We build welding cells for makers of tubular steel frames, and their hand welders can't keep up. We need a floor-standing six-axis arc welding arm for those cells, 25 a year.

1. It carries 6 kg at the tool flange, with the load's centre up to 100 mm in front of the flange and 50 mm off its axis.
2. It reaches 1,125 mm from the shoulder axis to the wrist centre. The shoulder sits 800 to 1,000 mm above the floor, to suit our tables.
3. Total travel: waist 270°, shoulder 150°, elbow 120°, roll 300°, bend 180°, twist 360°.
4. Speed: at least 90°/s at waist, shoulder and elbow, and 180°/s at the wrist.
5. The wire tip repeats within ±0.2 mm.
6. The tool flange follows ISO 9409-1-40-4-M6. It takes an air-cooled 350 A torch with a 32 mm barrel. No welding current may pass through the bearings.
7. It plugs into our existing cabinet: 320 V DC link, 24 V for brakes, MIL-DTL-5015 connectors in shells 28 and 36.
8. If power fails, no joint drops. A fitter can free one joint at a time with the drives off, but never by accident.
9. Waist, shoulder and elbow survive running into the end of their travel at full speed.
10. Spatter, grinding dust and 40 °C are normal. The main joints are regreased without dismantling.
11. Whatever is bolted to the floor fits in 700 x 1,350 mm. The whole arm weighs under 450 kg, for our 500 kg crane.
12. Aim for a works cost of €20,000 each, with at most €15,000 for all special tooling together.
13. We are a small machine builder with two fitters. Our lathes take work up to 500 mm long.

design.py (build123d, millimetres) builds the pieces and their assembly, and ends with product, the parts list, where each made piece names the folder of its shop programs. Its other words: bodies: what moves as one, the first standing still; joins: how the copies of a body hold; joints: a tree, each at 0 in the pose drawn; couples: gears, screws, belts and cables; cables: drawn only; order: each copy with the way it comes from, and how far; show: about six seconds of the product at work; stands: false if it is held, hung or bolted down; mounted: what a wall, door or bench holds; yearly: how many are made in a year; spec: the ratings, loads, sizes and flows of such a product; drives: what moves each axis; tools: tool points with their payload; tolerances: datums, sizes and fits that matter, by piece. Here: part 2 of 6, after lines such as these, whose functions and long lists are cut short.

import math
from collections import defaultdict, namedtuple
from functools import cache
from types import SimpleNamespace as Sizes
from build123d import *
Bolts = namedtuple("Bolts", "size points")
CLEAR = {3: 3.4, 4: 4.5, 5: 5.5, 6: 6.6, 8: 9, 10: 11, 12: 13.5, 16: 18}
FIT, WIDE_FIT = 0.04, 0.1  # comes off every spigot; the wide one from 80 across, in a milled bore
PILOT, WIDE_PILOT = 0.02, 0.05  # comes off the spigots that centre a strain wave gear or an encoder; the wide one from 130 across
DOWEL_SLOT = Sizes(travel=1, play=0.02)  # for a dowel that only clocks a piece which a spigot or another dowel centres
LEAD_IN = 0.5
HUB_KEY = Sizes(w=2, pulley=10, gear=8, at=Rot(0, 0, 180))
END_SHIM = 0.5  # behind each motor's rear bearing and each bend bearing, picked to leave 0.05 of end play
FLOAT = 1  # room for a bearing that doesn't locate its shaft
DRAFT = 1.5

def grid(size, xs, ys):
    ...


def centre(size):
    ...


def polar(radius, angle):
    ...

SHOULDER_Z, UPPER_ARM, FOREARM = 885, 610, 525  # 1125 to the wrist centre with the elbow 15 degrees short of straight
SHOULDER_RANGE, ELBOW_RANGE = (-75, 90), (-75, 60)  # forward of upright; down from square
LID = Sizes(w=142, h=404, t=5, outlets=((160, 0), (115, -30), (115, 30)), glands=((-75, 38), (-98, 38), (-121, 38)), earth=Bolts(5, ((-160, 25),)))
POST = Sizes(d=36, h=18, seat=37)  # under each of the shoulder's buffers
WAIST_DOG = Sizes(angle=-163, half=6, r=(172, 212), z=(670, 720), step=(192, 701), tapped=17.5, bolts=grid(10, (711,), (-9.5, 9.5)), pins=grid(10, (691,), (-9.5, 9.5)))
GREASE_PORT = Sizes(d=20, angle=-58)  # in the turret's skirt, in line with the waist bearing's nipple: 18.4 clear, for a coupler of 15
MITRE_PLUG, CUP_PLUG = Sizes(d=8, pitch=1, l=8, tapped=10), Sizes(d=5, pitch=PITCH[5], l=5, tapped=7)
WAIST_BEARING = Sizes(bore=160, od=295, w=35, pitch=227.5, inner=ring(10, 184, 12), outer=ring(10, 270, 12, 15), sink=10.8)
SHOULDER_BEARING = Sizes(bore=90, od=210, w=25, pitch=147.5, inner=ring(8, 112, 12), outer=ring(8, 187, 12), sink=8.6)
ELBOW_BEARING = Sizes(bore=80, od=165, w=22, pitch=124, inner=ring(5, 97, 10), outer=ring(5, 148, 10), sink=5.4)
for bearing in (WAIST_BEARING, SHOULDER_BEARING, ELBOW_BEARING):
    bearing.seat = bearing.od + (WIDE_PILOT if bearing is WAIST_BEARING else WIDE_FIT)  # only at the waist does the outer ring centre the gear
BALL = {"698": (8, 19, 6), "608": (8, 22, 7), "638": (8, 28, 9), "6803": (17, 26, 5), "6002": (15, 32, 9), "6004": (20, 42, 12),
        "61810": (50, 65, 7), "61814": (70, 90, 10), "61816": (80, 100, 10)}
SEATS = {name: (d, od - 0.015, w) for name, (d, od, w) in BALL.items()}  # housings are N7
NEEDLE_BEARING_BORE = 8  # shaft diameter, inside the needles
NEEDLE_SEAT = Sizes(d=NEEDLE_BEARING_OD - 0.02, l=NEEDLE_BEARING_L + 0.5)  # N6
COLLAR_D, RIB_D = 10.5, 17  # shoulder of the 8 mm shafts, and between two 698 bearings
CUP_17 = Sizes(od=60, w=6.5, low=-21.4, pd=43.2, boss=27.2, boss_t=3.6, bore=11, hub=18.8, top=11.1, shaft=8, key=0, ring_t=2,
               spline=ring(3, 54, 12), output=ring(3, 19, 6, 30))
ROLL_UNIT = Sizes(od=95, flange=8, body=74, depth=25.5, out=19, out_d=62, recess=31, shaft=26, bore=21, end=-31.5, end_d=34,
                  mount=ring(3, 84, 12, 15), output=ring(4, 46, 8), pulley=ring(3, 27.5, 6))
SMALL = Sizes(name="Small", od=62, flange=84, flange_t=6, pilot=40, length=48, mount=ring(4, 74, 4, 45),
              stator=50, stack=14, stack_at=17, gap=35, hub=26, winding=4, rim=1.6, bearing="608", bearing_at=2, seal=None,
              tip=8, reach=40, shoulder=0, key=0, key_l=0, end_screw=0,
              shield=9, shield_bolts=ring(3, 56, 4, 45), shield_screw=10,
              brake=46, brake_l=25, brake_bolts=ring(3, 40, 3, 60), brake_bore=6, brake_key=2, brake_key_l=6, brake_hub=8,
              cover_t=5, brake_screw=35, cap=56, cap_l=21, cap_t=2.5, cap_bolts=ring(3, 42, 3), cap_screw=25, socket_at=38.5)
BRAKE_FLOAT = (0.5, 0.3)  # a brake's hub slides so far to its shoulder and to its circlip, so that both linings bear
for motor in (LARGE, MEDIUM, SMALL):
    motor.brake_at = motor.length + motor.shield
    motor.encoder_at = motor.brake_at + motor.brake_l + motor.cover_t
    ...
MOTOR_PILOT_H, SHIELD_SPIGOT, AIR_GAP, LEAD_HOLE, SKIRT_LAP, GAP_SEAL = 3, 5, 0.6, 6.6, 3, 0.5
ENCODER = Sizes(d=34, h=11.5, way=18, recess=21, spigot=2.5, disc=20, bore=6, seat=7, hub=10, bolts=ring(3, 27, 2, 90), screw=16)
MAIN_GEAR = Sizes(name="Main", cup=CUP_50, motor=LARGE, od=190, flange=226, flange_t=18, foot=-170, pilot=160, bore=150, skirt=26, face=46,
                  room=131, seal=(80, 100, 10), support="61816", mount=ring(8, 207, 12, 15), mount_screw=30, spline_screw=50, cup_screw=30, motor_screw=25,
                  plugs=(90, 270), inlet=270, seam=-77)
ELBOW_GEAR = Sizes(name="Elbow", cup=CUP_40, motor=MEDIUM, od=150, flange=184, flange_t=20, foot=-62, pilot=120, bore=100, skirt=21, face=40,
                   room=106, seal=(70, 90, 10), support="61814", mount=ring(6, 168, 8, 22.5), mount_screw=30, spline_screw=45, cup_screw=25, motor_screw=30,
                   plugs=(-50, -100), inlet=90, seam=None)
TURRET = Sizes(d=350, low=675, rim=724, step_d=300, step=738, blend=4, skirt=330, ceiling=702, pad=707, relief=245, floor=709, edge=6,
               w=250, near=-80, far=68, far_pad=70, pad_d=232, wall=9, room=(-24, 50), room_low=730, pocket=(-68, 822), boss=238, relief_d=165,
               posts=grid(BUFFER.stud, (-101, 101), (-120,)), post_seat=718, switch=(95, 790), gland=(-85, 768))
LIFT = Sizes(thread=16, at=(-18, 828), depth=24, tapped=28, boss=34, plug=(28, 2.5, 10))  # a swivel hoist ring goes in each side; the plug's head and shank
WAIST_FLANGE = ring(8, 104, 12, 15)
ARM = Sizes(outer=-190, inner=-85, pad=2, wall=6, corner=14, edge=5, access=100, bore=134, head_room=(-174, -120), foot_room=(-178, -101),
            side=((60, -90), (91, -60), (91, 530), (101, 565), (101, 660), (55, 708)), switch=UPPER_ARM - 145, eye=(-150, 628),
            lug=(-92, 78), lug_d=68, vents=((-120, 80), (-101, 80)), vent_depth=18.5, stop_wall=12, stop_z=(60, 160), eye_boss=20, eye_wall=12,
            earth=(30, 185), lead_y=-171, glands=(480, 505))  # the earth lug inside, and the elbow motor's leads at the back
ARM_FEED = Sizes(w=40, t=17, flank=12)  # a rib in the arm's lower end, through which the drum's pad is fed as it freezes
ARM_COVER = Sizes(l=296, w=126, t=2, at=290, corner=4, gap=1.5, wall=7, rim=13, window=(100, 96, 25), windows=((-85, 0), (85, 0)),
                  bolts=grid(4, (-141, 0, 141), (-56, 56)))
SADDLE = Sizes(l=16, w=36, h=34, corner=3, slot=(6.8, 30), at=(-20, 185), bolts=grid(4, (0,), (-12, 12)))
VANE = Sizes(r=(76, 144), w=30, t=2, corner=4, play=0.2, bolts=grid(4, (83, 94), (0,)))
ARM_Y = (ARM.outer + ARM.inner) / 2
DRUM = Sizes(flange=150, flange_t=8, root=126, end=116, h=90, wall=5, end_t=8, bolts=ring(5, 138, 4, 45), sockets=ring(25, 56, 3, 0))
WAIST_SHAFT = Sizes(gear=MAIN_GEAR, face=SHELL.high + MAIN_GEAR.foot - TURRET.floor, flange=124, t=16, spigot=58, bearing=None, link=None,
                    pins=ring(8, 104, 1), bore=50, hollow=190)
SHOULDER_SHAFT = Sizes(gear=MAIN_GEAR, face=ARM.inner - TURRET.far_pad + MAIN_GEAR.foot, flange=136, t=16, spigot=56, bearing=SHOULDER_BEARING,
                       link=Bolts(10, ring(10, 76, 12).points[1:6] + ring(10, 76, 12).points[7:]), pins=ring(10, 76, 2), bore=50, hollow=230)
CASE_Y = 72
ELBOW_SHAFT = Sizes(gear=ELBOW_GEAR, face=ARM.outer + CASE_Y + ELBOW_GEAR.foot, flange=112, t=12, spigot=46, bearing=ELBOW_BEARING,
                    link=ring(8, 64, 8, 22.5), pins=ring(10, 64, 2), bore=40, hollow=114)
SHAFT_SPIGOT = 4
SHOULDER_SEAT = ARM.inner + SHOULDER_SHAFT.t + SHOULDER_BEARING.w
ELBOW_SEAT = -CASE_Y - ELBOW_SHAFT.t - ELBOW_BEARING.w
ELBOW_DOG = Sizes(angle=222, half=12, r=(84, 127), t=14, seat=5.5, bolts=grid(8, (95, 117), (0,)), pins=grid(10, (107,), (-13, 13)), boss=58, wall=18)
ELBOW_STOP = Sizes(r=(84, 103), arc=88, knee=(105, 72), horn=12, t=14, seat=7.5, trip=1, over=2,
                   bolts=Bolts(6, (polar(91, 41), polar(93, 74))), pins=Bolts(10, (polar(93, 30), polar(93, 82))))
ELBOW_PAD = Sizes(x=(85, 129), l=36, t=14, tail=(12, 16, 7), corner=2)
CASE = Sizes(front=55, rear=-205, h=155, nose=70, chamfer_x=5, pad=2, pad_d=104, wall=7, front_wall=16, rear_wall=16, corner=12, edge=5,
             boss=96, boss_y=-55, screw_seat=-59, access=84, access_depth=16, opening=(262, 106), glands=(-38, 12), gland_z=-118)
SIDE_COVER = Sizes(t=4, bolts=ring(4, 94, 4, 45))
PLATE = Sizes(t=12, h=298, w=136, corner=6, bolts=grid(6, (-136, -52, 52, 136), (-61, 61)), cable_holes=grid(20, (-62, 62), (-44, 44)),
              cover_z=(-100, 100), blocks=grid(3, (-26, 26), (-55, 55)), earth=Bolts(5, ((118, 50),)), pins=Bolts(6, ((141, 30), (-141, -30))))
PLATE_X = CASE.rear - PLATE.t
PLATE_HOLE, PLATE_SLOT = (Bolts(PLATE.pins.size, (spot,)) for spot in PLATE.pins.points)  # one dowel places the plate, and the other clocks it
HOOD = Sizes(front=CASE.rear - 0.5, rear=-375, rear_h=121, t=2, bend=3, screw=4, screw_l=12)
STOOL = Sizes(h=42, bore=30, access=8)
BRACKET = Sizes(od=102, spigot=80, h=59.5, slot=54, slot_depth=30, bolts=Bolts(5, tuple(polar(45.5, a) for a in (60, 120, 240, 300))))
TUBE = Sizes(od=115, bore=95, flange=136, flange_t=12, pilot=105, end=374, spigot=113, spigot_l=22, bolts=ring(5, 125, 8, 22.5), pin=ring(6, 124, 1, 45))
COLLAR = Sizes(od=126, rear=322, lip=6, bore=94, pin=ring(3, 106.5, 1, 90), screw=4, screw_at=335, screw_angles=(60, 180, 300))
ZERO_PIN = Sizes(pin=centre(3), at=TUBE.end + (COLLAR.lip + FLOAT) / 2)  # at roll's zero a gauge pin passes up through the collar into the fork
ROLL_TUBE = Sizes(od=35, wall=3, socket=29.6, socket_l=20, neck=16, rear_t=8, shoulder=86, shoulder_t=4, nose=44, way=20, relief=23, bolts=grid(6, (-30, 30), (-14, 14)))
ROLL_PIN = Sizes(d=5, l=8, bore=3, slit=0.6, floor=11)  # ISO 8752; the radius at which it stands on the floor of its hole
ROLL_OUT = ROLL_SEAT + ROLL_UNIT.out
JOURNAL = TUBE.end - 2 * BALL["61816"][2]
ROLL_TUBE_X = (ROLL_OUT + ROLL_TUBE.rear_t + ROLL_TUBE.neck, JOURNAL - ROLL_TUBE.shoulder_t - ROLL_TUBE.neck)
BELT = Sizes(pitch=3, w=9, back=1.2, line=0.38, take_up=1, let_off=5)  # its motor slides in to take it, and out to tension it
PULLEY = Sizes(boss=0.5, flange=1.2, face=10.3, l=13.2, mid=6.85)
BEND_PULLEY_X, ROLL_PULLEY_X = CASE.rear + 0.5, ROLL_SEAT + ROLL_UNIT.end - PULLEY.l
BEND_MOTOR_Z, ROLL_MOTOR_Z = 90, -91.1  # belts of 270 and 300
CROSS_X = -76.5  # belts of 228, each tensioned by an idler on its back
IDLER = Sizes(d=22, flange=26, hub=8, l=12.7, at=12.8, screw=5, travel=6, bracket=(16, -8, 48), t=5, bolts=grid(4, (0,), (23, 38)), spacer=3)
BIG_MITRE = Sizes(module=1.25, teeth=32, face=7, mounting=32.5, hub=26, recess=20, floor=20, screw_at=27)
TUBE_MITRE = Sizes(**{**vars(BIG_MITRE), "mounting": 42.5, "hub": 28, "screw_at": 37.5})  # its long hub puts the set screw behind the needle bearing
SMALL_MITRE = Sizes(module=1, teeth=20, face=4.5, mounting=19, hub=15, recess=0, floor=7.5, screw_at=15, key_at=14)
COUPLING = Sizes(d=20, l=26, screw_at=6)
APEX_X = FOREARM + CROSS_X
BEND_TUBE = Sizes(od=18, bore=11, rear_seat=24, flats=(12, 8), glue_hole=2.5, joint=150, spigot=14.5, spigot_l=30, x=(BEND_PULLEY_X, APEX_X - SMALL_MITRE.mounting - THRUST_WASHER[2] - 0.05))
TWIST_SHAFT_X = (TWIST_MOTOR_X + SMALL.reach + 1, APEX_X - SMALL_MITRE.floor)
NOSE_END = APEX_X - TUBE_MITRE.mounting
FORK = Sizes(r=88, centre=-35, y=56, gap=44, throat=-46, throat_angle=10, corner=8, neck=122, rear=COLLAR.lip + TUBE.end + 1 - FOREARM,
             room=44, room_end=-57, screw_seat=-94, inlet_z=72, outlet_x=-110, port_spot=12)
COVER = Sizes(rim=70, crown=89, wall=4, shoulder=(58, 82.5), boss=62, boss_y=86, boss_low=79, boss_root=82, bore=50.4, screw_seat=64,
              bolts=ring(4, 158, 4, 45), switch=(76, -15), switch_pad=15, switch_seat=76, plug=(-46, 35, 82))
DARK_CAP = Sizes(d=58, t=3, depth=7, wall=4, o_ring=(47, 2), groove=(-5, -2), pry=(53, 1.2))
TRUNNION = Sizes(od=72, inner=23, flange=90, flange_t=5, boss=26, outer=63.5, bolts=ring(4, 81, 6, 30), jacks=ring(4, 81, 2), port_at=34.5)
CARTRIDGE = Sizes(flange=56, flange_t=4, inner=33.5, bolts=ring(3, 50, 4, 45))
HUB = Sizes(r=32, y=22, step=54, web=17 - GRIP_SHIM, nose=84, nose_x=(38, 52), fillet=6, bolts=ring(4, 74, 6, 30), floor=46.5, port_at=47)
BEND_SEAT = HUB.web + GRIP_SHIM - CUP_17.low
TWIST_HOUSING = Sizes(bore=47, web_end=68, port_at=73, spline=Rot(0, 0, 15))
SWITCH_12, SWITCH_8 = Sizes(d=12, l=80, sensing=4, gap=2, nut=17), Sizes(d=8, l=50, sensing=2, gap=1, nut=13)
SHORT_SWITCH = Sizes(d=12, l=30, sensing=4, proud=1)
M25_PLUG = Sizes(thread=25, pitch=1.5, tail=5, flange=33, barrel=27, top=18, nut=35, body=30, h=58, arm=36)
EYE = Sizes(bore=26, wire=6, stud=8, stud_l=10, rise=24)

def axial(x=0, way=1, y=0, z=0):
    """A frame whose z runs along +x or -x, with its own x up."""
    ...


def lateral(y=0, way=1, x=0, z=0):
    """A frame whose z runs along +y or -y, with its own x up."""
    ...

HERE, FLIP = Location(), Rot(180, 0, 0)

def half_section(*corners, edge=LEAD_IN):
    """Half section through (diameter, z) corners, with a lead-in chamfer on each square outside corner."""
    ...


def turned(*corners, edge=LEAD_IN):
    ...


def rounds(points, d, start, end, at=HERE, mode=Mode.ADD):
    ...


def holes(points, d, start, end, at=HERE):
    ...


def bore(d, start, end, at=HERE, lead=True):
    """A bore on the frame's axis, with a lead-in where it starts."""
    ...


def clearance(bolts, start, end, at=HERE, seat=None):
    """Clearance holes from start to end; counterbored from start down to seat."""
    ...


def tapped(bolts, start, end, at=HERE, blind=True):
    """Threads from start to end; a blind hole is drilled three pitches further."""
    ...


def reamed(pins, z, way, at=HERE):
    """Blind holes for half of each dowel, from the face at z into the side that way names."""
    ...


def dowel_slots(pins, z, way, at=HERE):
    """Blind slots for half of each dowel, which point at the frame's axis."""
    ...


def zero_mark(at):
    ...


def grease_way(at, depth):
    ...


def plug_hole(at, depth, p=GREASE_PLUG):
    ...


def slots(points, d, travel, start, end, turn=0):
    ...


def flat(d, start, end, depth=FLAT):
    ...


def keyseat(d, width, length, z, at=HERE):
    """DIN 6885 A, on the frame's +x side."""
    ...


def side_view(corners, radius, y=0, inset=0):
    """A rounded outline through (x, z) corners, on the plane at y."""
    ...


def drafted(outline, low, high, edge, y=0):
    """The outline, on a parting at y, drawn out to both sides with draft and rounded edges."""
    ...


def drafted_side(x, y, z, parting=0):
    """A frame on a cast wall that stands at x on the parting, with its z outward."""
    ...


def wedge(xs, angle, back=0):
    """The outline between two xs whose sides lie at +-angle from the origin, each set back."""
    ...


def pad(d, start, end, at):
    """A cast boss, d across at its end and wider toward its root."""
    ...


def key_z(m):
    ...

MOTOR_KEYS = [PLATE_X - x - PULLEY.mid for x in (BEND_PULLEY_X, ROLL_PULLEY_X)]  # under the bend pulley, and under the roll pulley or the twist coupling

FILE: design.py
def make_motor_shaft(m):
    """A wave generator is clamped against the seal sleeve, the bearing's inner ring and the collar; the step at the tip stands clear of its hub."""
    d, _, width = SEATS[m.bearing]
    front, collar, end = m.bearing_at + width, d + 4, m.encoder_at + ENCODER.seat
    rotor, seat, shoulder = (m.stack_at - 2, m.stack_at + m.stack + 2), m.brake_bore - PILOT, m.brake_at - BRAKE_FLOAT[0]
    tip = [(m.tip, -m.reach), (m.tip, FLOAT - m.shoulder), (d, FLOAT - m.shoulder)] if m.key else [(d, -m.reach)]
    groove = [(seat, m.clip_at), (m.clip.groove, m.clip_at), (m.clip.groove, m.clip_at + m.clip.slot), (seat, m.clip_at + m.clip.slot)]
    rear = [(seat, m.encoder_at - 1), (ENCODER.bore, m.encoder_at - 1), (ENCODER.bore, end)] if m.key else [(seat, end)]
    with BuildPart() as shaft:
        turned((0, -m.reach), *tip, (d, front), (collar, front), (collar, rotor[0] - 2), (m.hub + 3, rotor[0] - 2), (m.hub + 3, rotor[0]),
               (m.hub - FIT, rotor[0]), (m.hub - FIT, rotor[1]), (collar, rotor[1]), (collar, m.rear_bearing), (d, m.rear_bearing), (d, shoulder),
               (seat, shoulder), *groove, *rear, (0, end))
        tapped(centre(3), end, end - 6.5)
        keyseat(m.brake_bore, m.brake_key, m.brake_key_l, m.brake_at + m.brake_hub / 2)
        if m.key:
            keyseat(m.tip, m.key, m.key_l, key_z(m))
            tapped(centre(m.end_screw), -m.reach, -m.reach + 2.5 * m.end_screw)
        else:
            flat(d, -m.reach, -12)
            for z in MOTOR_KEYS:
                keyseat(d, HUB_KEY.w, HUB_KEY.pulley, z, HUB_KEY.at)
    return shaft.part


# ================================================================ turret: cast iron, parted on y = 0
SHOULDER_AXIS = lateral(z=SHOULDER_Z)
TURRET_PLUG = Rot(0, 0, GREASE_PORT.angle) * axial(TURRET.d / 2, z=TURRET.pad - WAIST_BEARING.w / 2)
TURRET_SWITCHES = [(way * TURRET.switch[0], TURRET.switch[1]) for way in (1, -1)]  # overtravel in front, zero behind
TURRET_DOG = Rot(0, 0, WAIST_DOG.angle) * axial(WAIST_DOG.r[0])
TURRET_LIFTS = [drafted_side(way * TURRET.w / 2, *LIFT.at) for way in (1, -1)]
SHOULDER_NIPPLE = drafted_side(-TURRET.w / 2, SHOULDER_SEAT - SHOULDER_BEARING.w / 2, SHOULDER_Z)
TURRET_EYE = Pos(0, -20, SHOULDER_Z + TURRET.w / 2 - 20 * math.tan(math.radians(DRAFT))) * Rot(DRAFT, 0, 0)


def upright_outline(inset, low, y=0):
    half = TURRET.w / 2 - inset
    with BuildSketch(Plane.XZ.offset(-y)) as view:
        with BuildLine():
            Polyline((half, SHOULDER_Z), (half, low), (-half, low), (-half, SHOULDER_Z))
            ThreePointArc((-half, SHOULDER_Z), (0, SHOULDER_Z + half), (half, SHOULDER_Z))
        make_face()
        fillet(view.vertices().group_by(Axis.Y)[0], 8)
    return view.sketch


def roofed(d, low, ridge):
    """A disc whose top falls away from the parting, for draft."""
    with BuildPart() as disc:
        rounds([(0, 0)], d, low, ridge + d)
        split(bisect_by=Plane(Pos(0, 0, ridge) * Rot(DRAFT, 0, 0)), keep=Keep.BOTTOM)
        fillet(disc.faces().sort_by(Axis.Z)[-1].edges(), TURRET.blend)
        split(bisect_by=Plane.XZ)
        mirror(about=Plane.XZ)
    return disc.part


@cache
def turret_body():
    t = TURRET
    with BuildPart() as body:
        add(roofed(t.d, t.low, t.rim))
        add(roofed(t.step_d, t.low + 1, t.step))
        add(drafted(upright_outline(0, t.pad), t.near, t.far, t.edge))
        root = [e for e in body.edges(Select.NEW) if e.center().Z > t.rim]
        fillet(root, t.blend)
        pad(t.pad_d, t.far - 1, t.far_pad, SHOULDER_AXIS)
    return body.part


@cache
def turret_room():
    """The core: it reaches under the shoulder bearing's boss on both sides."""
    t = TURRET
    with BuildSketch(Plane.XZ) as pocket:
        with Locations((0, t.room_low + 3)):
            Rectangle(t.w - 2 * t.wall - 6, t.pocket[1] - t.room_low, align=(Align.CENTER, Align.MIN))
        with Locations((0, SHOULDER_Z)):
            Circle(t.boss / 2, mode=Mode.SUBTRACT)
        fillet(pocket.vertices(), 5)
    with BuildPart() as room:
        add(drafted(upright_outline(t.wall, t.room_low), *t.room, 5))
        extrude(pocket.sketch, -t.pocket[0], dir=(0, -1, 0), taper=DRAFT)
        with Locations(*[at * FLIP for at in TURRET_LIFTS]):
            Cone(LIFT.boss / 2 + 3, LIFT.boss / 2, LIFT.depth, align=(Align.CENTER, Align.CENTER, Align.MIN), mode=Mode.SUBTRACT)
    return room.part


def make_turret():
    t = TURRET
    with BuildPart() as turret:
        add(turret_body())
        chamfer(turret.faces().filter_by(Axis.Y).sort_by(Axis.Y)[-1].edges(), LEAD_IN)  # the rim of the pad
        add(turret_room(), mode=Mode.SUBTRACT)
        bore(t.skirt, t.low, t.ceiling, lead=False)
        bore(WAIST_BEARING.seat, t.ceiling, t.pad)
        bore(t.relief, t.pad, t.floor, lead=False)
        bore(WAIST_SHAFT.spigot, t.floor, t.floor + SHAFT_SPIGOT + 1)
        tapped(WAIST_BEARING.outer, t.pad, t.pad + 18)
        tapped(WAIST_FLANGE, t.floor, t.floor + 17)
        reamed(WAIST_SHAFT.pins, t.floor, 1)
        bore(SHOULDER_BEARING.seat, t.near, SHOULDER_SEAT, SHOULDER_AXIS)
        bore(t.relief_d, SHOULDER_SEAT, 0, SHOULDER_AXIS, lead=False)
        tapped(SHOULDER_BEARING.outer, SHOULDER_SEAT, t.room[0], SHOULDER_AXIS, blind=False)
        bore(MAIN_GEAR.pilot, t.far_pad, 0, SHOULDER_AXIS)
        tapped(MAIN_GEAR.mount, t.far_pad, t.room[1], SHOULDER_AXIS, blind=False)
        holes(t.posts.points, POST.seat, t.step + 10, t.post_seat)
        tapped(t.posts, t.post_seat, t.ceiling - 2, blind=False)
        for x, z in TURRET_SWITCHES:
            holes([(0, 0)], SWITCH_12.d, t.near, t.pocket[0], lateral(x=x, z=z))  # M12 x 1
        holes([(0, 0)], GREASE_PORT.d, 1, -t.wall - 4, TURRET_PLUG)  # M20 x 1.5
        grease_way(SHOULDER_NIPPLE, (t.w - SHOULDER_BEARING.od) / 2)
        holes([(0, 0)], 12, t.far_pad, 0, lateral(x=t.gland[0], z=t.gland[1]))  # M12 x 1.5
        with Locations(TURRET_DOG * Pos(t.ceiling, 0)):  # the dog's flat
            Box(t.w / 2, t.w / 2, t.wall, align=(Align.CENTER, Align.CENTER, Align.MIN), mode=Mode.SUBTRACT)
        tapped(WAIST_DOG.bolts, 0, -WAIST_DOG.tapped, TURRET_DOG)
        reamed(WAIST_DOG.pins, 0, -1, TURRET_DOG)
        for at in TURRET_LIFTS:
            tapped(centre(LIFT.thread), 1, -LIFT.tapped, at)
        tapped(centre(EYE.stud), 1, -TURRET.wall - 2, TURRET_EYE, blind=False)
    return turret.part


# ================================================================ upper arm: cast aluminium, parted in its middle
ARM_SIDE = [*ARM.side, *[(-x, z) for x, z in ARM.side[::-1]]]
ARM_FOOT, ARM_HEAD = lateral(), lateral(z=UPPER_ARM)
ARM_VENTS = [drafted_side(ARM.side[1][0], y, z, ARM_Y) for y, z in ARM.vents]
ARM_EYE = drafted_side(-ARM.side[3][0], *ARM.eye, ARM_Y)
ELBOW_NIPPLE = drafted_side(-ARM.side[3][0], ELBOW_SEAT + ELBOW_BEARING.w / 2, UPPER_ARM, ARM_Y)
# for the forearm going up and going down: the stop's hand and its frame
ARM_STOPS = [(way, lateral(ARM.inner - ARM.pad, z=UPPER_ARM) * Rot(0, 0, 90 - ELBOW_DOG.angle + end + way * (ELBOW_STOP.over + ELBOW_DOG.half)))
             for end, way in zip(ELBOW_RANGE, (-1, 1))]
ARM_COVER_SEAT = lateral(ARM.outer + ARM.pad + ARM_COVER.t, -1, z=ARM_COVER.at)
ARM_SADDLE = lateral(ARM.inner - ARM.pad - ARM.wall, -1, *SADDLE.at)
ARM_EARTH = lateral(ARM.inner - ARM.pad - ARM.wall, -1, *ARM.earth) * Rot(0, 0, 180)
ARM_GLANDS = [drafted_side(-ARM.side[1][0], ARM.lead_y, z, ARM_Y) for z in ARM.glands]
ZERO_SWITCH = Vector(TURRET.switch[1] - SHOULDER_Z, -TURRET.switch[0])  # as the upright arm sees it
ARM_VANE = lateral(ARM.inner - ARM.pad - VANE.t) * Rot(0, 0, math.degrees(math.atan2(ZERO_SWITCH.Y, ZERO_SWITCH.X) - math.asin(VANE.w / 2 / ZERO_SWITCH.length)))


def handed(bolts, way):
    return Bolts(bolts.size, tuple((x, way * y) for x, y in bolts.points))


@cache
def arm_body():
    a = ARM
    with BuildPart() as body:
        add(drafted(side_view(ARM_SIDE, a.corner, ARM_Y), a.outer + a.pad, a.inner - a.pad, a.edge, ARM_Y))
        with BuildSketch(Plane.XZ.offset(-ARM_Y), mode=Mode.PRIVATE) as lug:  # it lands on the rear buffer
            with Locations(a.lug):
                Circle(a.lug_d / 2)
        add(drafted(lug.sketch, a.outer + 2 * a.edge, a.inner - a.pad - 2 * a.edge, a.edge, ARM_Y))
        pad(DRUM.flange + 2, a.outer + a.pad + 1, a.outer, ARM_FOOT)
        pad(SHOULDER_SHAFT.flange + 2, a.inner - a.pad - 1, a.inner, ARM_FOOT)
        pad(ELBOW_GEAR.flange + 1, a.outer + a.pad + 1, a.outer, ARM_HEAD)
    return body.part


@cache
def arm_room():
    """The core: the walls thicken toward both joints."""
    a = ARM
    wall = (a.outer + a.pad + a.wall, a.inner - a.pad - a.wall)
    rows = [(a.foot_room, -120), (a.foot_room, 75), (wall, 115), (wall, UPPER_ARM - 115), (a.head_room, UPPER_ARM - 88), (a.head_room, UPPER_ARM + 120)]
    with BuildPart() as room:
        add(drafted(side_view(ARM_SIDE, a.corner - a.wall, ARM_Y, a.wall), *wall, a.wall / 2, ARM_Y))
        with BuildSketch(Plane.YZ):
            with BuildLine():
                Polyline(*[(y[0], z) for y, z in rows], *[(y[1], z) for y, z in rows[::-1]], close=True)
            make_face()
        extrude(amount=150, both=True, mode=Mode.INTERSECT)
        side, (low, high) = a.side[1][0], a.stop_z
        with BuildSketch(Plane.XZ.offset(-ARM_Y)):  # where the forward stop strikes
            Polygon((side, low - 2 * a.stop_wall), (side, high + 2 * a.stop_wall), (side - a.stop_wall, high), (side - a.stop_wall, low), align=None)
        extrude(amount=a.inner - a.outer, both=True, mode=Mode.SUBTRACT)
        f, end = ARM_FEED, a.side[0][1]
        with BuildSketch(Plane.XZ.offset(-ARM_Y)):
            Polygon((-f.w / 2 - f.flank, end), (f.w / 2 + f.flank, end), (f.w / 2, end + f.t), (-f.w / 2, end + f.t), align=None)
        extrude(amount=a.inner - a.outer, both=True, mode=Mode.SUBTRACT)
        with BuildSketch(Plane(ARM_EYE * FLIP)):  # the eye's boss runs on into the bearing's wall, which feeds it
            run = a.head_room[1] - a.eye[0]
            with Locations((0, -run / 2)):
                SlotCenterToCenter(run, a.eye_boss + 4, rotation=90)
        extrude(amount=a.eye_wall, taper=10, mode=Mode.SUBTRACT)
        c = ARM_COVER
        with BuildSketch(Plane(ARM_COVER_SEAT * FLIP)):  # the wall is thicker round the hand holes
            RectangleRounded(c.l + 2 * c.rim, c.w + 2 * c.rim, c.corner + c.rim)
        extrude(amount=c.wall, taper=45, mode=Mode.SUBTRACT)
    return room.part


def make_upper_arm():
    a = ARM
    with BuildPart() as arm:
        add(arm_body())
        levels = arm.faces().filter_by(Axis.Y).group_by(Axis.Y)
        chamfer((levels[0] + levels[-1]).edges(), LEAD_IN)  # the rims of the pads
        add(arm_room(), mode=Mode.SUBTRACT)
        bore(a.access, a.outer, ARM_Y, ARM_FOOT)
        tapped(DRUM.bolts, a.outer, a.foot_room[0], ARM_FOOT, blind=False)
        bore(SHOULDER_SHAFT.spigot, a.inner, ARM_Y, ARM_FOOT)
        clearance(SHOULDER_SHAFT.link, ARM_Y, a.inner, ARM_FOOT, seat=a.foot_room[1] + 2)
        dowel_slots(SHOULDER_SHAFT.pins, a.inner, -1, ARM_FOOT)
        bore(ELBOW_GEAR.pilot, a.outer, ARM_Y, ARM_HEAD)
        tapped(ELBOW_GEAR.mount, a.outer, a.head_room[0], ARM_HEAD, blind=False)
        bore(ELBOW_BEARING.seat, a.inner - a.pad, ELBOW_SEAT, ARM_HEAD)
        bore(a.bore, ELBOW_SEAT, ARM_Y, ARM_HEAD, lead=False)
        tapped(ELBOW_BEARING.outer, ELBOW_SEAT, a.head_room[1], ARM_HEAD, blind=False)
        holes([(0, 0)], SWITCH_12.d, a.inner, ARM_Y, lateral(z=a.switch))  # M12 x 1
        tapped(centre(EYE.stud), 1, -a.eye_wall - 1, ARM_EYE, blind=False)
        grease_way(ELBOW_NIPPLE, a.side[3][0] - ELBOW_BEARING.od / 2)
        for way, at in ARM_STOPS:
            tapped(handed(ELBOW_STOP.bolts, way), 0, -15, at)
            reamed(handed(ELBOW_STOP.pins, way), 0, -1, at)
        c = ARM_COVER
        with BuildSketch(Plane(ARM_COVER_SEAT)):
            RectangleRounded(c.l + 2 * c.gap, c.w + 2 * c.gap, c.corner + c.gap)
        extrude(amount=c.t, mode=Mode.SUBTRACT)
        chamfer(arm.edges(Select.LAST).group_by(Axis.Y)[0], LEAD_IN)
        with BuildSketch(Plane(ARM_COVER_SEAT)), Locations(*c.windows):
            RectangleRounded(*c.window)
        extrude(amount=-c.wall, mode=Mode.SUBTRACT)
        tapped(c.bolts, 0, -c.wall, ARM_COVER_SEAT, blind=False)
        tapped(SADDLE.bolts, 0, -a.wall, ARM_SADDLE, blind=False)
        tapped(centre(LID.earth.size), 0, -a.wall, ARM_EARTH, blind=False)
        with BuildSketch(Plane(ARM_VANE)), Locations((sum(VANE.r) / 2, 0)):
            RectangleRounded(VANE.r[1] - VANE.r[0] + VANE.play, VANE.w + VANE.play, VANE.corner)
        extrude(amount=VANE.t, mode=Mode.SUBTRACT)
        tapped(VANE.bolts, 0, -8, ARM_VANE)
        for at in ARM_GLANDS:
            holes([(0, 0)], 12, 1, -a.wall - 2, at)  # M12 x 1.5
        for at in ARM_VENTS:  # the core's sand is shaken out here
            plug_hole(at, a.vent_depth)
    return arm.part


def make_arm_cover():
    """Over the two hand holes, through which the wrist's leads are laid, clamped and renewed."""
    c = ARM_COVER
    with BuildPart() as cover:
        with BuildSketch():
            RectangleRounded(c.l, c.w, c.corner)
        extrude(amount=c.t)
        chamfer(cover.edges().group_by(Axis.Z)[-1], LEAD_IN)
        clearance(c.bolts, 0, c.t)
    return cover.part


def make_lead_saddle():
    """Grips the wrist's leads in a row, below their loop."""
    s = SADDLE
    with BuildPart() as saddle:
        with BuildSketch():
            RectangleRounded(s.l, s.w, s.corner)
        extrude(amount=s.h)
        Box(s.l, *s.slot, align=(Align.CENTER, Align.CENTER, Align.MIN), mode=Mode.SUBTRACT)
        fillet([edge for edge in saddle.edges().filter_by(Axis.Z) if abs(edge.center().Y) < s.slot[0]], s.corner)
        clearance(s.bolts, 0, s.h)
    return saddle.part


def make_shoulder_vane():
    """One edge comes before the zero switch with the arm upright; the other before the overtravel switch 2 degrees beyond the range backward."""
    v = VANE
    with BuildPart() as vane:
        with BuildSketch(), Locations((sum(v.r) / 2, 0)):
            RectangleRounded(v.r[1] - v.r[0], v.w, v.corner)
        extrude(amount=v.t)
        clearance(v.bolts, 0, v.t)
    return vane.part


def dovetail():
    """Its corners, from the elbow axis outward."""
    p, (neck, foot, depth) = ELBOW_PAD, ELBOW_PAD.tail
    return [((sum(p.x) + across) / 2, p.l + deep) for across, deep in ((-neck, 0), (-foot, depth), (foot, depth), (neck, 0))]


def in_dovetail(corner):
    return abs(corner.X - sum(ELBOW_PAD.x) / 2) < ELBOW_PAD.tail[1]


def make_elbow_pad():
    p = ELBOW_PAD
    with BuildPart() as block:
        with BuildSketch() as plan:
            Polygon((p.x[0], p.l), (p.x[0], 0), (p.x[1], 0), (p.x[1], p.l), *dovetail()[::-1], align=None)
            fillet(plan.vertices().filter_by(in_dovetail), p.corner)
        extrude(amount=p.t)
    return block.part


def stop_dowels(way):
    """The hole for the dowel behind the pad; the slot for the other, and its slant toward the first."""
    (x, y), (u, v) = handed(ELBOW_STOP.pins, way).points
    return Bolts(ELBOW_STOP.pins.size, ((x, y),)), (u, v), math.degrees(math.atan2(v - y, u - x))


def make_elbow_stop(way):
    """It lies round the elbow bearing, and backs the whole pad."""
    s, p = ELBOW_STOP, ELBOW_PAD
    corners = [*dovetail(), (p.x[1], p.l), (p.x[1], p.l + s.horn), polar(*s.knee), polar(s.r[1], s.arc), polar(p.l / math.sin(math.radians(s.arc)), s.arc)]
    with BuildPart() as stop:
        with BuildSketch() as plan:
            Polygon(*[(x, way * y) for x, y in corners[::way]], align=None)
            Circle(s.r[0], mode=Mode.SUBTRACT)
            fillet(plan.vertices(), p.corner)
        extrude(amount=s.t)
        clearance(handed(s.bolts, way), s.t, 0, seat=s.seat)
        near, far, slant = stop_dowels(way)
        holes(near.points, near.size, 0, s.t)
        slots([far], near.size + DOWEL_SLOT.play, DOWEL_SLOT.travel, 0, s.t, slant)
    return stop.part


def make_elbow_dog():
    d = ELBOW_DOG
    with BuildPart() as dog:
        with BuildSketch():
            Polygon(*wedge(d.r, d.half), align=None)
        extrude(amount=d.t)
        clearance(d.bolts, d.t, 0, seat=d.seat)
        holes(d.pins.points, d.pins.size, 0, d.t)
    return dog.part


def make_cable_drum():
    d = DRUM
    with BuildPart() as drum:
        turned((ARM.access - WIDE_FIT, -4), (ARM.access - WIDE_FIT, 0), (d.flange, 0), (d.flange, d.flange_t), (d.root, d.flange_t), (d.end, d.h - 2), (d.end - 4, d.h),
               (0, d.h), (0, d.h - d.end_t), (ARM.access - 2 * d.wall + 4, d.h - d.end_t), (ARM.access - 2 * d.wall + 4, -4), edge=1)
        clearance(d.bolts, 0, d.flange_t)
        holes(d.sockets.points, M25_PLUG.thread, d.h - d.end_t, d.h)  # M25 x 1.5
    return drum.part


# ================================================================ gear case and forearm
CASE_SLOPE = math.degrees(math.atan2(CASE.front - CASE.chamfer_x, CASE.h - CASE.nose))
CASE_GLANDS = [Pos(CASE.front + (CASE.gland_z + CASE.nose) * math.tan(math.radians(CASE_SLOPE)), 0, CASE.gland_z) * Rot(0, CASE_SLOPE, 0)
               * Rot(0, 0, math.copysign(DRAFT, y)) * axial(y=y) for y in CASE.glands]
CASE_DOG = lateral(CASE.pad - CASE_Y, -1) * Rot(0, 0, ELBOW_DOG.angle - 90)
# the overtravel switches pass over the pads, and see the metal of the stops behind them
CASE_SWITCHES = [CASE_DOG * Rot(0, 0, way * (ELBOW_DOG.half + ELBOW_STOP.over - ELBOW_STOP.trip)) * Pos(ELBOW_PAD.x[1] - SHORT_SWITCH.d / 2 - 2, way * ELBOW_PAD.l) for way in (-1, 1)]


def case_outline(front, rear):
    nose = CASE.nose + (CASE.front - front) / math.tan(math.radians(CASE_SLOPE))
    upper = [(front, nose), (CASE.chamfer_x, CASE.h), (rear, CASE.h)]
    return upper + [(x, -z) for x, z in upper[::-1]]


@cache
def case_body(stock=4):
    """As cast, with stock on the front and rear faces."""
    c, y = CASE, CASE_Y - CASE.pad
    with BuildPart() as body:
        add(drafted(side_view(case_outline(c.front + stock, c.rear - stock), 2 * stock), -y, y, c.edge))
        for way in (1, -1):
            pad(c.pad_d, y - 1, CASE_Y, lateral(way=way))
    return body.part


@cache
def case_room():
    c, y = CASE, CASE_Y - CASE.pad - CASE.wall
    outline = side_view(case_outline(c.front - c.front_wall + c.wall, c.rear + c.rear_wall - c.wall), c.corner, inset=c.wall)
    with BuildPart() as room:
        add(drafted(outline, -y, y, c.edge))
        with Locations(lateral(-y - 1)):
            Cone(c.boss / 2 + 6, c.boss / 2, c.boss_y + y + 1, align=(Align.CENTER, Align.CENTER, Align.MIN), mode=Mode.SUBTRACT)
        with BuildSketch(Plane(CASE_DOG * Pos(sum(ELBOW_DOG.r) / 2, 0, 1 - c.wall) * FLIP)):  # for the dog's threads and dowels
            Circle(ELBOW_DOG.boss / 2)
        extrude(amount=ELBOW_DOG.wall - c.wall + 1, taper=10, mode=Mode.SUBTRACT)
    return room.part


def make_gear_case():
    c = CASE
    with BuildPart() as case:
        add(case_body())
        split(bisect_by=Plane.YZ.offset(c.front), keep=Keep.BOTTOM)
        split(bisect_by=Plane.YZ.offset(c.rear), keep=Keep.TOP)
        add(case_room(), mode=Mode.SUBTRACT)
        with BuildSketch(Plane(axial(c.rear))):
            RectangleRounded(*c.opening, 12)
        extrude(amount=c.rear_wall + 4, mode=Mode.SUBTRACT)
        tapped(PLATE.bolts, c.rear, c.rear + 13, axial())
        reamed(PLATE.pins, c.rear, 1, axial())
        bore(TUBE.pilot, c.front, c.front - c.front_wall - 3, axial())
        tapped(TUBE.bolts, c.front, c.front - 11, axial())
        reamed(TUBE.pin, c.front, -1, axial())
        bore(ELBOW_SHAFT.spigot, -CASE_Y, 0, lateral())
        clearance(ELBOW_SHAFT.link, 0, -CASE_Y, lateral(), seat=c.screw_seat)
        dowel_slots(ELBOW_SHAFT.pins, -CASE_Y, 1, lateral())
        tapped(ELBOW_DOG.bolts, 0, -ELBOW_DOG.wall, CASE_DOG, blind=False)
        reamed(ELBOW_DOG.pins, 0, -1, CASE_DOG)
        for at in CASE_SWITCHES:
            holes([(0, 0)], SHORT_SWITCH.d, 0, -c.wall, at)  # M12 x 1
        bore(c.access, CASE_Y, CASE_Y - c.access_depth, lateral())
        tapped(SIDE_COVER.bolts, CASE_Y, CASE_Y - c.pad - c.wall, lateral(), blind=False)
        for at in CASE_GLANDS:
            holes([(0, 0)], 12, 1, -c.wall - 4, at)  # M12 x 1.5
    return case.part


def make_side_cover():
    with BuildPart() as cover:
        turned((0, -3), (CASE.access - 0.2, -3), (CASE.access - 0.2, 0), (CASE.pad_d, 0), (CASE.pad_d, SIDE_COVER.t), (0, SIDE_COVER.t))
        clearance(SIDE_COVER.bolts, 0, SIDE_COVER.t)
    return cover.part


MOTOR_ZS = (BEND_MOTOR_Z, 0, ROLL_MOTOR_Z)
PILOT_SLOTS = Sizes(d=SMALL.pilot + 0.2, travel=BELT.let_off + BELT.take_up, points=[(z - math.copysign(BELT.let_off - BELT.take_up, z) / 2, 0) for z in MOTOR_ZS if z])
HOOD_SCREWS = [lateral(way * PLATE.w / 2, way, PLATE_X + PLATE.t / 2, z) for way in (1, -1) for z in PLATE.cover_z]


def make_motor_plate():
    """z = 0 is its rear face, and x is up."""
    p = PLATE
    with BuildPart() as plate:
        with BuildSketch():
            RectangleRounded(p.h, p.w, p.corner)
        extrude(amount=p.t)
        bore(SMALL.pilot, 0, p.t)
        slots(PILOT_SLOTS.points, PILOT_SLOTS.d, PILOT_SLOTS.travel, 0, p.t)
        for x in MOTOR_ZS:
            tapped(SMALL.mount, 0, p.t, Pos(x, 0), blind=False)
        bore(BRACKET.spigot, p.t, p.t - 3.5)
        clearance(BRACKET.bolts, 0, p.t, seat=5.5)
        clearance(p.bolts, 0, p.t)
        reamed(PLATE_HOLE, p.t, -1)
        dowel_slots(PLATE_SLOT, p.t, -1)
        tapped(p.blocks, 0, p.t, blind=False)
        tapped(p.earth, 0, p.t, blind=False)
        holes(p.cable_holes.points, p.cable_holes.size, 0, p.t)
        for at in HOOD_SCREWS:
            tapped(centre(HOOD.screw), 0, -HOOD.screw_l, axial(PLATE_X).inverse() * at)
    return plate.part


def make_motor_stool():
    with BuildPart() as stool:
        turned((SMALL.pilot - FIT, -MOTOR_PILOT_H), (SMALL.pilot - FIT, 0), (SMALL.flange, 0), (SMALL.flange, STOOL.h), (SMALL.pilot, STOOL.h),
               (SMALL.pilot, STOOL.h - MOTOR_PILOT_H - 1), (STOOL.bore, STOOL.h - MOTOR_PILOT_H - 1), (STOOL.bore, -MOTOR_PILOT_H))
        clearance(SMALL.mount, 0, STOOL.h)
        holes([(0, 0)], STOOL.access, 0, SMALL.flange, axial(z=STOOL.h - SMALL.reach + COUPLING.screw_at + 0.5))  # for the coupling's key
    return stool.part


def make_reducer_bracket():
    b = BRACKET
    with BuildPart() as bracket:
        turned((b.spigot - WIDE_FIT, -3), (b.spigot - WIDE_FIT, 0), (b.od, 0), (b.od, b.h), (ROLL_UNIT.body, b.h), (ROLL_UNIT.body, -3))
        Box(2 * b.od, b.slot, 2 * b.slot_depth, mode=Mode.SUBTRACT)  # the belts pass here
        tapped(b.bolts, 0, 12)
        tapped(ROLL_UNIT.mount, b.h, b.h - 9)
    return bracket.part


HOOD_CORNERS = [(HOOD.front, CASE.h), (HOOD.rear, HOOD.rear_h), (HOOD.rear, -HOOD.rear_h), (HOOD.front, -CASE.h)]


def hood_outline(inset):
    """Open toward the gear case; the sheet's ends are square."""
    a, b = Vector(HOOD_CORNERS[0]), Vector(HOOD_CORNERS[1])
    along = (b - a).normalized()
    start, lip = (a + Vector(-along.Y, along.X) * depth + along * 0.5 for depth in (inset, HOOD.t))
    knee = start + along * ((HOOD.rear + inset - start.X) / along.X)
    with BuildSketch(Plane.XZ) as view:
        with BuildLine():
            upper = [start, knee] if inset else [lip, start, knee]
            Polyline(*upper, *[(p.X, -p.Y) for p in upper[::-1]], close=True)
        make_face()
        fillet(view.vertices().group_by(Axis.X)[0], HOOD.bend + HOOD.t - inset)
    return view.sketch


def make_hood():
    with BuildPart() as hood:
        extrude(hood_outline(0), PLATE.w / 2, both=True)
        extrude(hood_outline(HOOD.t), PLATE.w / 2, both=True, mode=Mode.SUBTRACT)
    return hood.part


def make_hood_side():
    with BuildPart() as side:
        extrude(hood_outline(0), HOOD.t / 2, both=True)
        clearance(grid(HOOD.screw, PLATE.cover_z, (PLATE_X + PLATE.t / 2,)), -HOOD.t, HOOD.t, lateral())
    return side.part


def collar_screws(d):
    return [Rot(0, 0, angle) * axial(d / 2, z=COLLAR.screw_at) for angle in COLLAR.screw_angles]


def make_forearm():
    t, face, seat = TUBE, CASE.front, BALL["61816"][1]  # H7: the roll bearings slide in it
    root, spigot = t.end - t.spigot_l, t.spigot - WIDE_PILOT
    with BuildPart() as tube:
        turned((t.pilot - WIDE_FIT, face - 5), (t.pilot - WIDE_FIT, face), (t.flange, face), (t.flange, face + t.flange_t), (t.od, face + t.flange_t),
               (t.od, root), (spigot, root), (spigot, t.end), (seat, t.end), (seat, JOURNAL - FLOAT), (t.bore, JOURNAL - FLOAT), (t.bore, face - 5))
        clearance(t.bolts, face, face + t.flange_t)
        reamed(t.pin, face, 1)
        reamed(COLLAR.pin, t.end, -1)
        for at in collar_screws(t.od):
            tapped(centre(COLLAR.screw), 1, (t.bore - t.od) / 2 - 1, at, blind=False)
    return tube.part


COLLAR_MARK, COLLAR_ZERO = axial(COLLAR.od / 2, z=TUBE.end + COLLAR.lip - 4), axial(-COLLAR.od / 2, -1, z=ZERO_PIN.at)
FORK_MARK, FORK_ZERO = Pos(FORK.rear + 4, 0, FORK.neck / 2), Pos(ZERO_PIN.at - FOREARM, 0, -ROLL_TUBE.shoulder / 2) * FLIP


def make_collar():
    """It closes the forearm and carries roll's zero, so a dowel clocks it. The roll bearings float under it: the roll reducer's bearing locates the tube."""
    t, c = TUBE, COLLAR
    root, recess = t.end - t.spigot_l, BALL["61816"][1] + 1
    with BuildPart() as collar:
        turned((c.od, c.rear), (c.od, t.end + c.lip), (c.bore, t.end + c.lip), (c.bore, t.end + FLOAT), (recess, t.end + FLOAT), (recess, t.end), (t.spigot, t.end),
               (t.spigot, root + 2), (t.od + 0.2, root + 2), (t.od + 0.2, c.rear))
        slots(c.pin.points, c.pin.size + DOWEL_SLOT.play, DOWEL_SLOT.travel, t.end, t.end + c.lip, 90)
        holes([(0, 0)], ZERO_PIN.pin.size, 1, (c.bore - c.od) / 2 - 1, COLLAR_ZERO)
        for at in collar_screws(c.od):
            clearance(centre(c.screw), 1, (t.od - c.od) / 2 - 1, at)
        zero_mark(COLLAR_MARK)
    return collar.part


ROLL_PINS = [end + way * (ROLL_TUBE.socket_l / 2 - 1) for end, way in zip(ROLL_TUBE_X, (1, -1))]


def pin_seats(z):
    return [axial(way * ROLL_PIN.floor, way, z=z) for way in (1, -1)]


def cross_holes(z):
    for at in pin_seats(z):
        holes([(0, 0)], ROLL_PIN.d, 0, ROLL_PIN.l, at)


def make_roll_tube():
    """Each flange slides in, wet with retaining compound, up to the ground end, and is turned until the holes meet; spring pins take up what they differ by.
    At 74 N m the bond bears 3 MPa; without it each pin would bear 2.5 of its 8.8 kN."""
    r = ROLL_TUBE
    with BuildPart() as tube:
        turned((r.od, ROLL_TUBE_X[0]), (r.od, ROLL_TUBE_X[1]), (r.od - 2 * r.wall, ROLL_TUBE_X[1]), (r.od - 2 * r.wall, ROLL_TUBE_X[0]), edge=0)
        for end, way, pin in zip(ROLL_TUBE_X, (1, -1), ROLL_PINS):
            bore(r.socket, end, end + way * r.socket_l, lead=False)
            cross_holes(pin)
    return tube.part


REAR_TUBE_BEARING = ROLL_OUT + 2

def make_rear_roll_flange():
    r, u, (_, seat, width) = ROLL_TUBE, ROLL_UNIT, SEATS["6803"]
    spigot, start, end, shoulder = r.socket - FIT, ROLL_TUBE_X[0], ROLL_TUBE_X[0] + r.socket_l - 2, REAR_TUBE_BEARING + width
    with BuildPart() as flange:
        turned((u.recess - PILOT, ROLL_OUT - 2), (u.recess - PILOT, ROLL_OUT), (u.out_d, ROLL_OUT), (u.out_d, ROLL_OUT + r.rear_t), (r.od, ROLL_OUT + r.rear_t),
               (r.od, start), (spigot, start), (spigot, end), (r.way, end), (r.way, shoulder + FLOAT), (r.relief, shoulder + FLOAT), (r.relief, shoulder), (seat, shoulder),
               (seat, REAR_TUBE_BEARING), (u.shaft + 1.5, REAR_TUBE_BEARING), (u.shaft + 1.5, ROLL_OUT - 2))
        clearance(u.output, ROLL_OUT, ROLL_OUT + r.rear_t)
        cross_holes(ROLL_PINS[0])
    return flange.part


def make_front_roll_flange():
    r, (_, seat, width), journal = ROLL_TUBE, SEATS["6803"], BALL["61816"][0]
    spigot, start, end, nose = r.socket - FIT, ROLL_TUBE_X[1], ROLL_TUBE_X[1] - r.socket_l + 2, r.nose - FIT
    with BuildPart() as flange:
        turned((spigot, end), (spigot, start), (r.od, start), (r.od, JOURNAL - r.shoulder_t), (r.shoulder, JOURNAL - r.shoulder_t), (r.shoulder, JOURNAL),
               (journal, JOURNAL), (journal, TUBE.end), (nose, TUBE.end), (nose, NOSE_END), (seat, NOSE_END), (seat, NOSE_END - width),
               (r.relief, NOSE_END - width), (r.relief, NOSE_END - width - FLOAT), (r.way, NOSE_END - width - FLOAT), (r.way, end))
        tapped(r.bolts, TUBE.end, TUBE.end - 15)
        cross_holes(ROLL_PINS[1])
    return flange.part


NEEDLE_FLOORS = (BEND_TUBE.x[0] + BEND_TUBE.rear_seat, BEND_TUBE.x[1] - NEEDLE_SEAT.l)
BEND_TUBE_FLATS = ((BEND_TUBE.x[0], BEND_TUBE.x[0] + BEND_TUBE.flats[0]), tuple(APEX_X - TUBE_MITRE.screw_at + way * BEND_TUBE.flats[1] / 2 for way in (-1, 1)))
BEND_TUBE_KEYS = ((HUB_KEY.pulley, BEND_PULLEY_X + PULLEY.mid), (HUB_KEY.gear, APEX_X - TUBE_MITRE.screw_at))  # length and middle
TWIST_SHAFT_KEYS = ((HUB_KEY.pulley, TWIST_SHAFT_X[0] + PULLEY.mid), (HUB_KEY.gear, APEX_X - SMALL_MITRE.key_at))
GLUE_HOLE = axial(BEND_TUBE.od / 2, z=sum(BEND_TUBE.x) / 2)


def make_bend_tube():
    """The rear length; in one piece the tube would be too long for the lathes. Neither set screw bears over a needle bearing.
    The steady bush is set by a mandrel, and its glue goes in through the hole."""
    b, (seat, _, width), cup = BEND_TUBE, BALL["6803"], NEEDLE_SEAT.d
    rear, shoulder, end = b.x[0], REAR_TUBE_BEARING + width + FLOAT, b.joint + b.spigot_l
    with BuildPart() as tube:
        turned((seat, rear), (seat, shoulder), (b.od, shoulder), (b.od, b.joint), (b.spigot - FIT, b.joint), (b.spigot - FIT, end),
               (b.bore, end), (b.bore, NEEDLE_FLOORS[0]), (cup, NEEDLE_FLOORS[0]), (cup, rear))
        flat(seat, *BEND_TUBE_FLATS[0])
        keyseat(seat, HUB_KEY.w, *BEND_TUBE_KEYS[0], HUB_KEY.at)
        holes([(0, 0)], b.glue_hole, 1, -b.od / 2, GLUE_HOLE)
    return tube.part


def make_front_bend_tube():
    """Bonded onto the rear length's spigot, while a V-block holds both in line."""
    b, (seat, _, width), cup = BEND_TUBE, BALL["6803"], NEEDLE_SEAT.d
    front, floor = b.x[1], b.joint + b.spigot_l + 1
    with BuildPart() as tube:
        turned((b.spigot, b.joint), (b.od, b.joint), (b.od, NOSE_END - width), (seat, NOSE_END - width), (seat, front),
               (cup, front), (cup, NEEDLE_FLOORS[1]), (b.bore, NEEDLE_FLOORS[1]), (b.bore, floor), (b.spigot, floor))
        flat(seat, *BEND_TUBE_FLATS[1])
        keyseat(seat, HUB_KEY.w, *BEND_TUBE_KEYS[1], HUB_KEY.at)
    return tube.part


def make_twist_shaft():
    rear, front = TWIST_SHAFT_X
    with BuildPart() as shaft:
        turned((0, rear), (NEEDLE_BEARING_BORE, rear), (NEEDLE_BEARING_BORE, front), (0, front))
        flat(NEEDLE_BEARING_BORE, rear, rear + 11)
        flat(NEEDLE_BEARING_BORE, front - 11, front)
        for length, z in TWIST_SHAFT_KEYS:
            keyseat(NEEDLE_BEARING_BORE, HUB_KEY.w, length, z, HUB_KEY.at)
    return shaft.part


# ================================================================ wrist
CROSS_AXIS, COVER_AXIS = lateral(x=CROSS_X), lateral(x=FORK.centre)
# each of the wrist's four gear rooms has a grease inlet and an outlet, with the teeth between them
FORK_PORTS = [Pos(CROSS_X, 0, FORK.inlet_z), Pos(FORK.outlet_x, 0, -FORK.neck / 2) * FLIP]
HUB_PORTS = [side * Pos(SMALL_MITRE.module * SMALL_MITRE.teeth / 2, 0, HUB.r) for side in (HERE, FLIP)]
BEND_INLET, BEND_OUTLET = Pos((FORK.room + TRUNNION.boss) / 4, 0, FORK.y + CARTRIDGE.flange_t), axial(-TRUNNION.od / 2, -1, z=TRUNNION.port_at)
TWIST_INLET, TWIST_OUTLET = axial(HUB.nose / 2, z=HUB.port_at), axial(-HUB.nose / 2, -1, z=TWIST_HOUSING.port_at)


def belt_frame(way):
    """On the cross shaft: x toward the bend axis, z outward through the cheek."""
    return Plane((CROSS_X, 0, 0), (1, 0, 0), (0, way, 0)).location


def idler_frame(way):
    return belt_frame(way) * Pos(-CROSS_X / 2, IDLER.at, FORK.y)


@cache
def fork_slot():
    """The room in which the bend housing swings; it opens up and down from the parting."""
    f = FORK
    with BuildPart() as slot:
        for way in (1, -1):
            for z in (0, way * (f.r + 10)):
                with BuildSketch(Plane.XY.offset(z)):
                    with Locations((f.throat - abs(z) * math.tan(math.radians(f.throat_angle)), 0)):
                        RectangleRounded(2 * f.r, 2 * (f.gap + abs(z) * math.tan(math.radians(1.2))), f.corner, align=(Align.MIN, Align.CENTER))
            loft(ruled=True)
    return slot.part


def make_wrist_fork():
    f, t = FORK, TRUNNION
    with BuildPart() as fork:
        rounds([(0, 0)], f.neck, f.rear, CROSS_X, axial())
        for side in (Plane.XZ, -Plane.XZ):
            split(bisect_by=side.offset(f.y), keep=Keep.BOTTOM)
        rounds([(0, 0)], 2 * f.r, -f.y, f.y, COVER_AXIS)
        add(fork_slot(), mode=Mode.SUBTRACT)
        rounds([(0, 0)], ROLL_TUBE.shoulder, TUBE.end - FOREARM, f.rear, axial())
        bore(f.room, TUBE.end - FOREARM, f.room_end, axial())
        clearance(ROLL_TUBE.bolts, 0, TUBE.end - FOREARM, axial(), seat=f.screw_seat)
        for way in (1, -1):
            bore(f.room, way * f.y, 0, CROSS_AXIS)
            tapped(CARTRIDGE.bolts, way * f.y, way * (f.y - 8), CROSS_AXIS)
            bore(t.flange + 1, way * f.y, way * (f.y - t.flange_t), lateral(), lead=False)
            bore(t.od, way * (f.y - t.flange_t), 0, lateral())
            tapped(t.bolts, way * (f.y - t.flange_t), way * (f.gap - 1), lateral(), blind=False)
            tapped(Bolts(COVER.bolts.size, COVER.bolts.points[:2]), way * f.y, way * (f.gap - 1), COVER_AXIS, blind=False)
            tapped(Bolts(COVER.bolts.size, COVER.bolts.points[2:]), way * f.y, way * (f.y - 10), COVER_AXIS)
            holes([(0, 0)], SWITCH_8.d + 1, way * f.y, way * f.gap, lateral(x=COVER.switch[1], z=-COVER.switch[0]))
            tapped(IDLER.bolts, 0, f.gap - f.y - 1, idler_frame(way), blind=False)
        zero_mark(FORK_MARK)
        reamed(ZERO_PIN.pin, 0, -1, FORK_ZERO)
        holes([(0, 0)], f.port_spot, 0, f.r, FORK_PORTS[0])
        for at in FORK_PORTS:
            plug_hole(at, abs(at.position.Z) - f.room / 2 + 1, MITRE_PLUG)
    return fork.part


def make_idler_bracket():
    """Slid along its slots, it takes up between 1.4 and 5 mm of belt."""
    i, (w, low, high) = IDLER, IDLER.bracket
    with BuildPart() as bracket:
        with BuildSketch(), Locations((0, low)):
            RectangleRounded(w, high - low, 4, align=(Align.CENTER, Align.MIN))
        extrude(amount=i.t)
        slots(i.bolts.points, CLEAR[i.bolts.size], i.travel, 0, i.t, 90)
        tapped(centre(i.screw), 0, i.t, blind=False)
    return bracket.part


COVER_CAP = Pos(0, -FORK.centre)  # the bend axis, seen from the cover's middle
COVER_SWITCHES = tuple((way * COVER.switch[0], COVER.switch[1] - FORK.centre) for way in (1, -1))


def dome(inset, rim):
    c = COVER
    with BuildSketch(Plane.XZ) as section:
        with BuildLine():
            Line((0, c.crown - inset), (2, c.crown - inset))
            crown = TangentArc((2, c.crown - inset), (c.shoulder[0] - 0.3 * inset, c.shoulder[1] - inset), tangent=(1, 0))
            TangentArc(crown @ 1, (rim, FORK.y + 8), tangent=crown % 1)
            Polyline((rim, FORK.y + 8), (rim + 1, FORK.y), (0, FORK.y), (0, c.crown - inset))
        make_face()
    return section.sketch


@cache
def cover_room():
    c = COVER
    with BuildPart() as room:
        revolve(dome(c.wall, c.rim), Axis.Z)
        with Locations(COVER_CAP * Pos(0, 0, c.boss_low)):  # the boss flares into the crown, under the cap's seat
            Cone(c.bore / 2 + 3, c.boss_root / 2, c.crown - c.boss_low, align=(Align.CENTER, Align.CENTER, Align.MIN), mode=Mode.SUBTRACT)
    return room.part


@cache
def cover_body():
    c = COVER
    with BuildPart() as cover:
        revolve(dome(0, FORK.r - 1), Axis.Z)
        pad(c.boss, c.boss_y - 16, c.boss_y, COVER_CAP)
        for spot in COVER_SWITCHES:
            pad(c.switch_pad, FORK.y + 7, c.switch_seat, Pos(spot))
        add(cover_room(), mode=Mode.SUBTRACT)
    return cover.part


def make_wrist_cover():
    c = COVER
    with BuildPart() as cover:
        add(cover_body())
        holes([(0, 0)], c.boss + 1, c.boss_y, c.crown + 1, COVER_CAP)
        bore(c.bore, c.boss_y, FORK.y, COVER_CAP)
        clearance(c.bolts, c.crown, FORK.y, seat=c.screw_seat)
        holes((*COVER_SWITCHES, c.plug[:2]), SWITCH_8.d, FORK.y, c.crown)  # M8 x 1
        holes(COVER_SWITCHES, c.switch_pad + 1, c.switch_seat, c.crown)
    return cover.part


def make_wrist_cap():
    """Held by its O-ring, squeezed 15%; a blade under its rim prises it out, to look at the belt."""
    d, plug, room = DARK_CAP, COVER.bore - 0.2, COVER.bore - 2 * DARK_CAP.wall
    with BuildPart() as cap:
        turned((plug, -d.depth), (plug, 0), (d.pry[0], 0), (d.pry[0], d.pry[1]), (d.d, d.pry[1]), (d.d, d.t), (0, d.t), (0, 0), (room, 0), (room, -d.depth), edge=0.7)
        revolve(half_section(*[(across, z) for across, way in ((d.o_ring[0], 1), (d.d, -1)) for z in d.groove[::way]], edge=0), Axis.Z, mode=Mode.SUBTRACT)
    return cap.part


def make_trunnion():
    """It slides onto the bend bearing (H6) by hand, and two jacking screws lift it out. The wave generator goes in last, through its bore."""
    t, cup, (_, seat, width) = TRUNNION, CUP_17, BALL["61810"]
    face, spline = FORK.y - t.flange_t, BEND_SEAT + cup.w
    with BuildPart() as trunnion:
        turned((t.od - FIT, t.inner), (t.od - FIT, face), (t.flange, face), (t.flange, FORK.y), (FORK.room, FORK.y), (FORK.room, spline + 1.5),
               (cup.pd + 3, spline + 1.5), (cup.pd + 3, spline), (cup.od, spline), (cup.od, BEND_SEAT),
               (seat - 3, BEND_SEAT), (seat - 3, t.inner + width + END_SHIM), (seat, t.inner + width + END_SHIM), (seat, t.inner))
        tapped(cup.spline, spline, spline + 7)
        tapped(CARTRIDGE.bolts, FORK.y, FORK.y - 7)
        tapped(t.jacks, FORK.y, face, blind=False)
        tapped(centre(CUP_PLUG.d), 1, -CUP_PLUG.tapped, BEND_OUTLET, blind=False)
        with Locations(*[(x, y, FORK.y) for x, y in t.bolts.points]):
            CounterSinkHole(CLEAR[t.bolts.size] / 2, 4.5, t.flange_t, 90)
    return trunnion.part


def make_bearing_cartridge(inner=CARTRIDGE.inner, play=FIT):
    c, (_, seat, width), outer, body = CARTRIDGE, SEATS["698"], TRUNNION.outer, FORK.room - play
    with BuildPart() as cartridge:
        turned((body, inner), (body, FORK.y), (c.flange, FORK.y), (c.flange, FORK.y + c.flange_t), (TRUNNION.boss, FORK.y + c.flange_t), (TRUNNION.boss, outer),
               (seat, outer), (seat, outer - width), (RIB_D, outer - width), (RIB_D, inner + width), (seat, inner + width), (seat, inner))
        clearance(c.bolts, FORK.y, FORK.y + c.flange_t)
    return cartridge.part


PULLEY_END = TRUNNION.outer + PULLEY.l
INNER_BEARING = BEND_SEAT + CUP_17.top + 1


def make_input_cartridge():
    """In each trunnion; it carries the shaft that lies on the bend axis."""
    body = make_bearing_cartridge(INNER_BEARING, PILOT)
    with BuildPart() as cartridge:
        add(body)
        tapped(centre(CUP_PLUG.d), 0, INNER_BEARING - BEND_INLET.position.Z, BEND_INLET, blind=False)
    return cartridge.part


# short shafts of the wrist: start, collar from and to, end, the lengths of the flats at start and end, and length and middle of the keys there
PULLEY_KEY, MITRE_KEY = (HUB_KEY.pulley, TRUNNION.outer + PULLEY.mid), (HUB_KEY.gear, SMALL_MITRE.key_at)
BEND_CROSS = Sizes(start=BIG_MITRE.floor, collar=(BIG_MITRE.mounting, CARTRIDGE.inner), end=PULLEY_END, flats=(11, 11),
                   keys=((HUB_KEY.gear, BIG_MITRE.screw_at), PULLEY_KEY))
TWIST_CROSS = Sizes(start=SMALL_MITRE.floor, collar=(SMALL_MITRE.mounting, CARTRIDGE.inner), end=PULLEY_END, flats=(10, 11), keys=(MITRE_KEY, PULLEY_KEY))
BEND_INPUT = Sizes(start=BEND_SEAT, collar=(INNER_BEARING - 1, INNER_BEARING), end=PULLEY_END, flats=(10.6, 11),
                   keys=((HUB_KEY.gear, BEND_SEAT + CUP_17.top / 2), PULLEY_KEY))
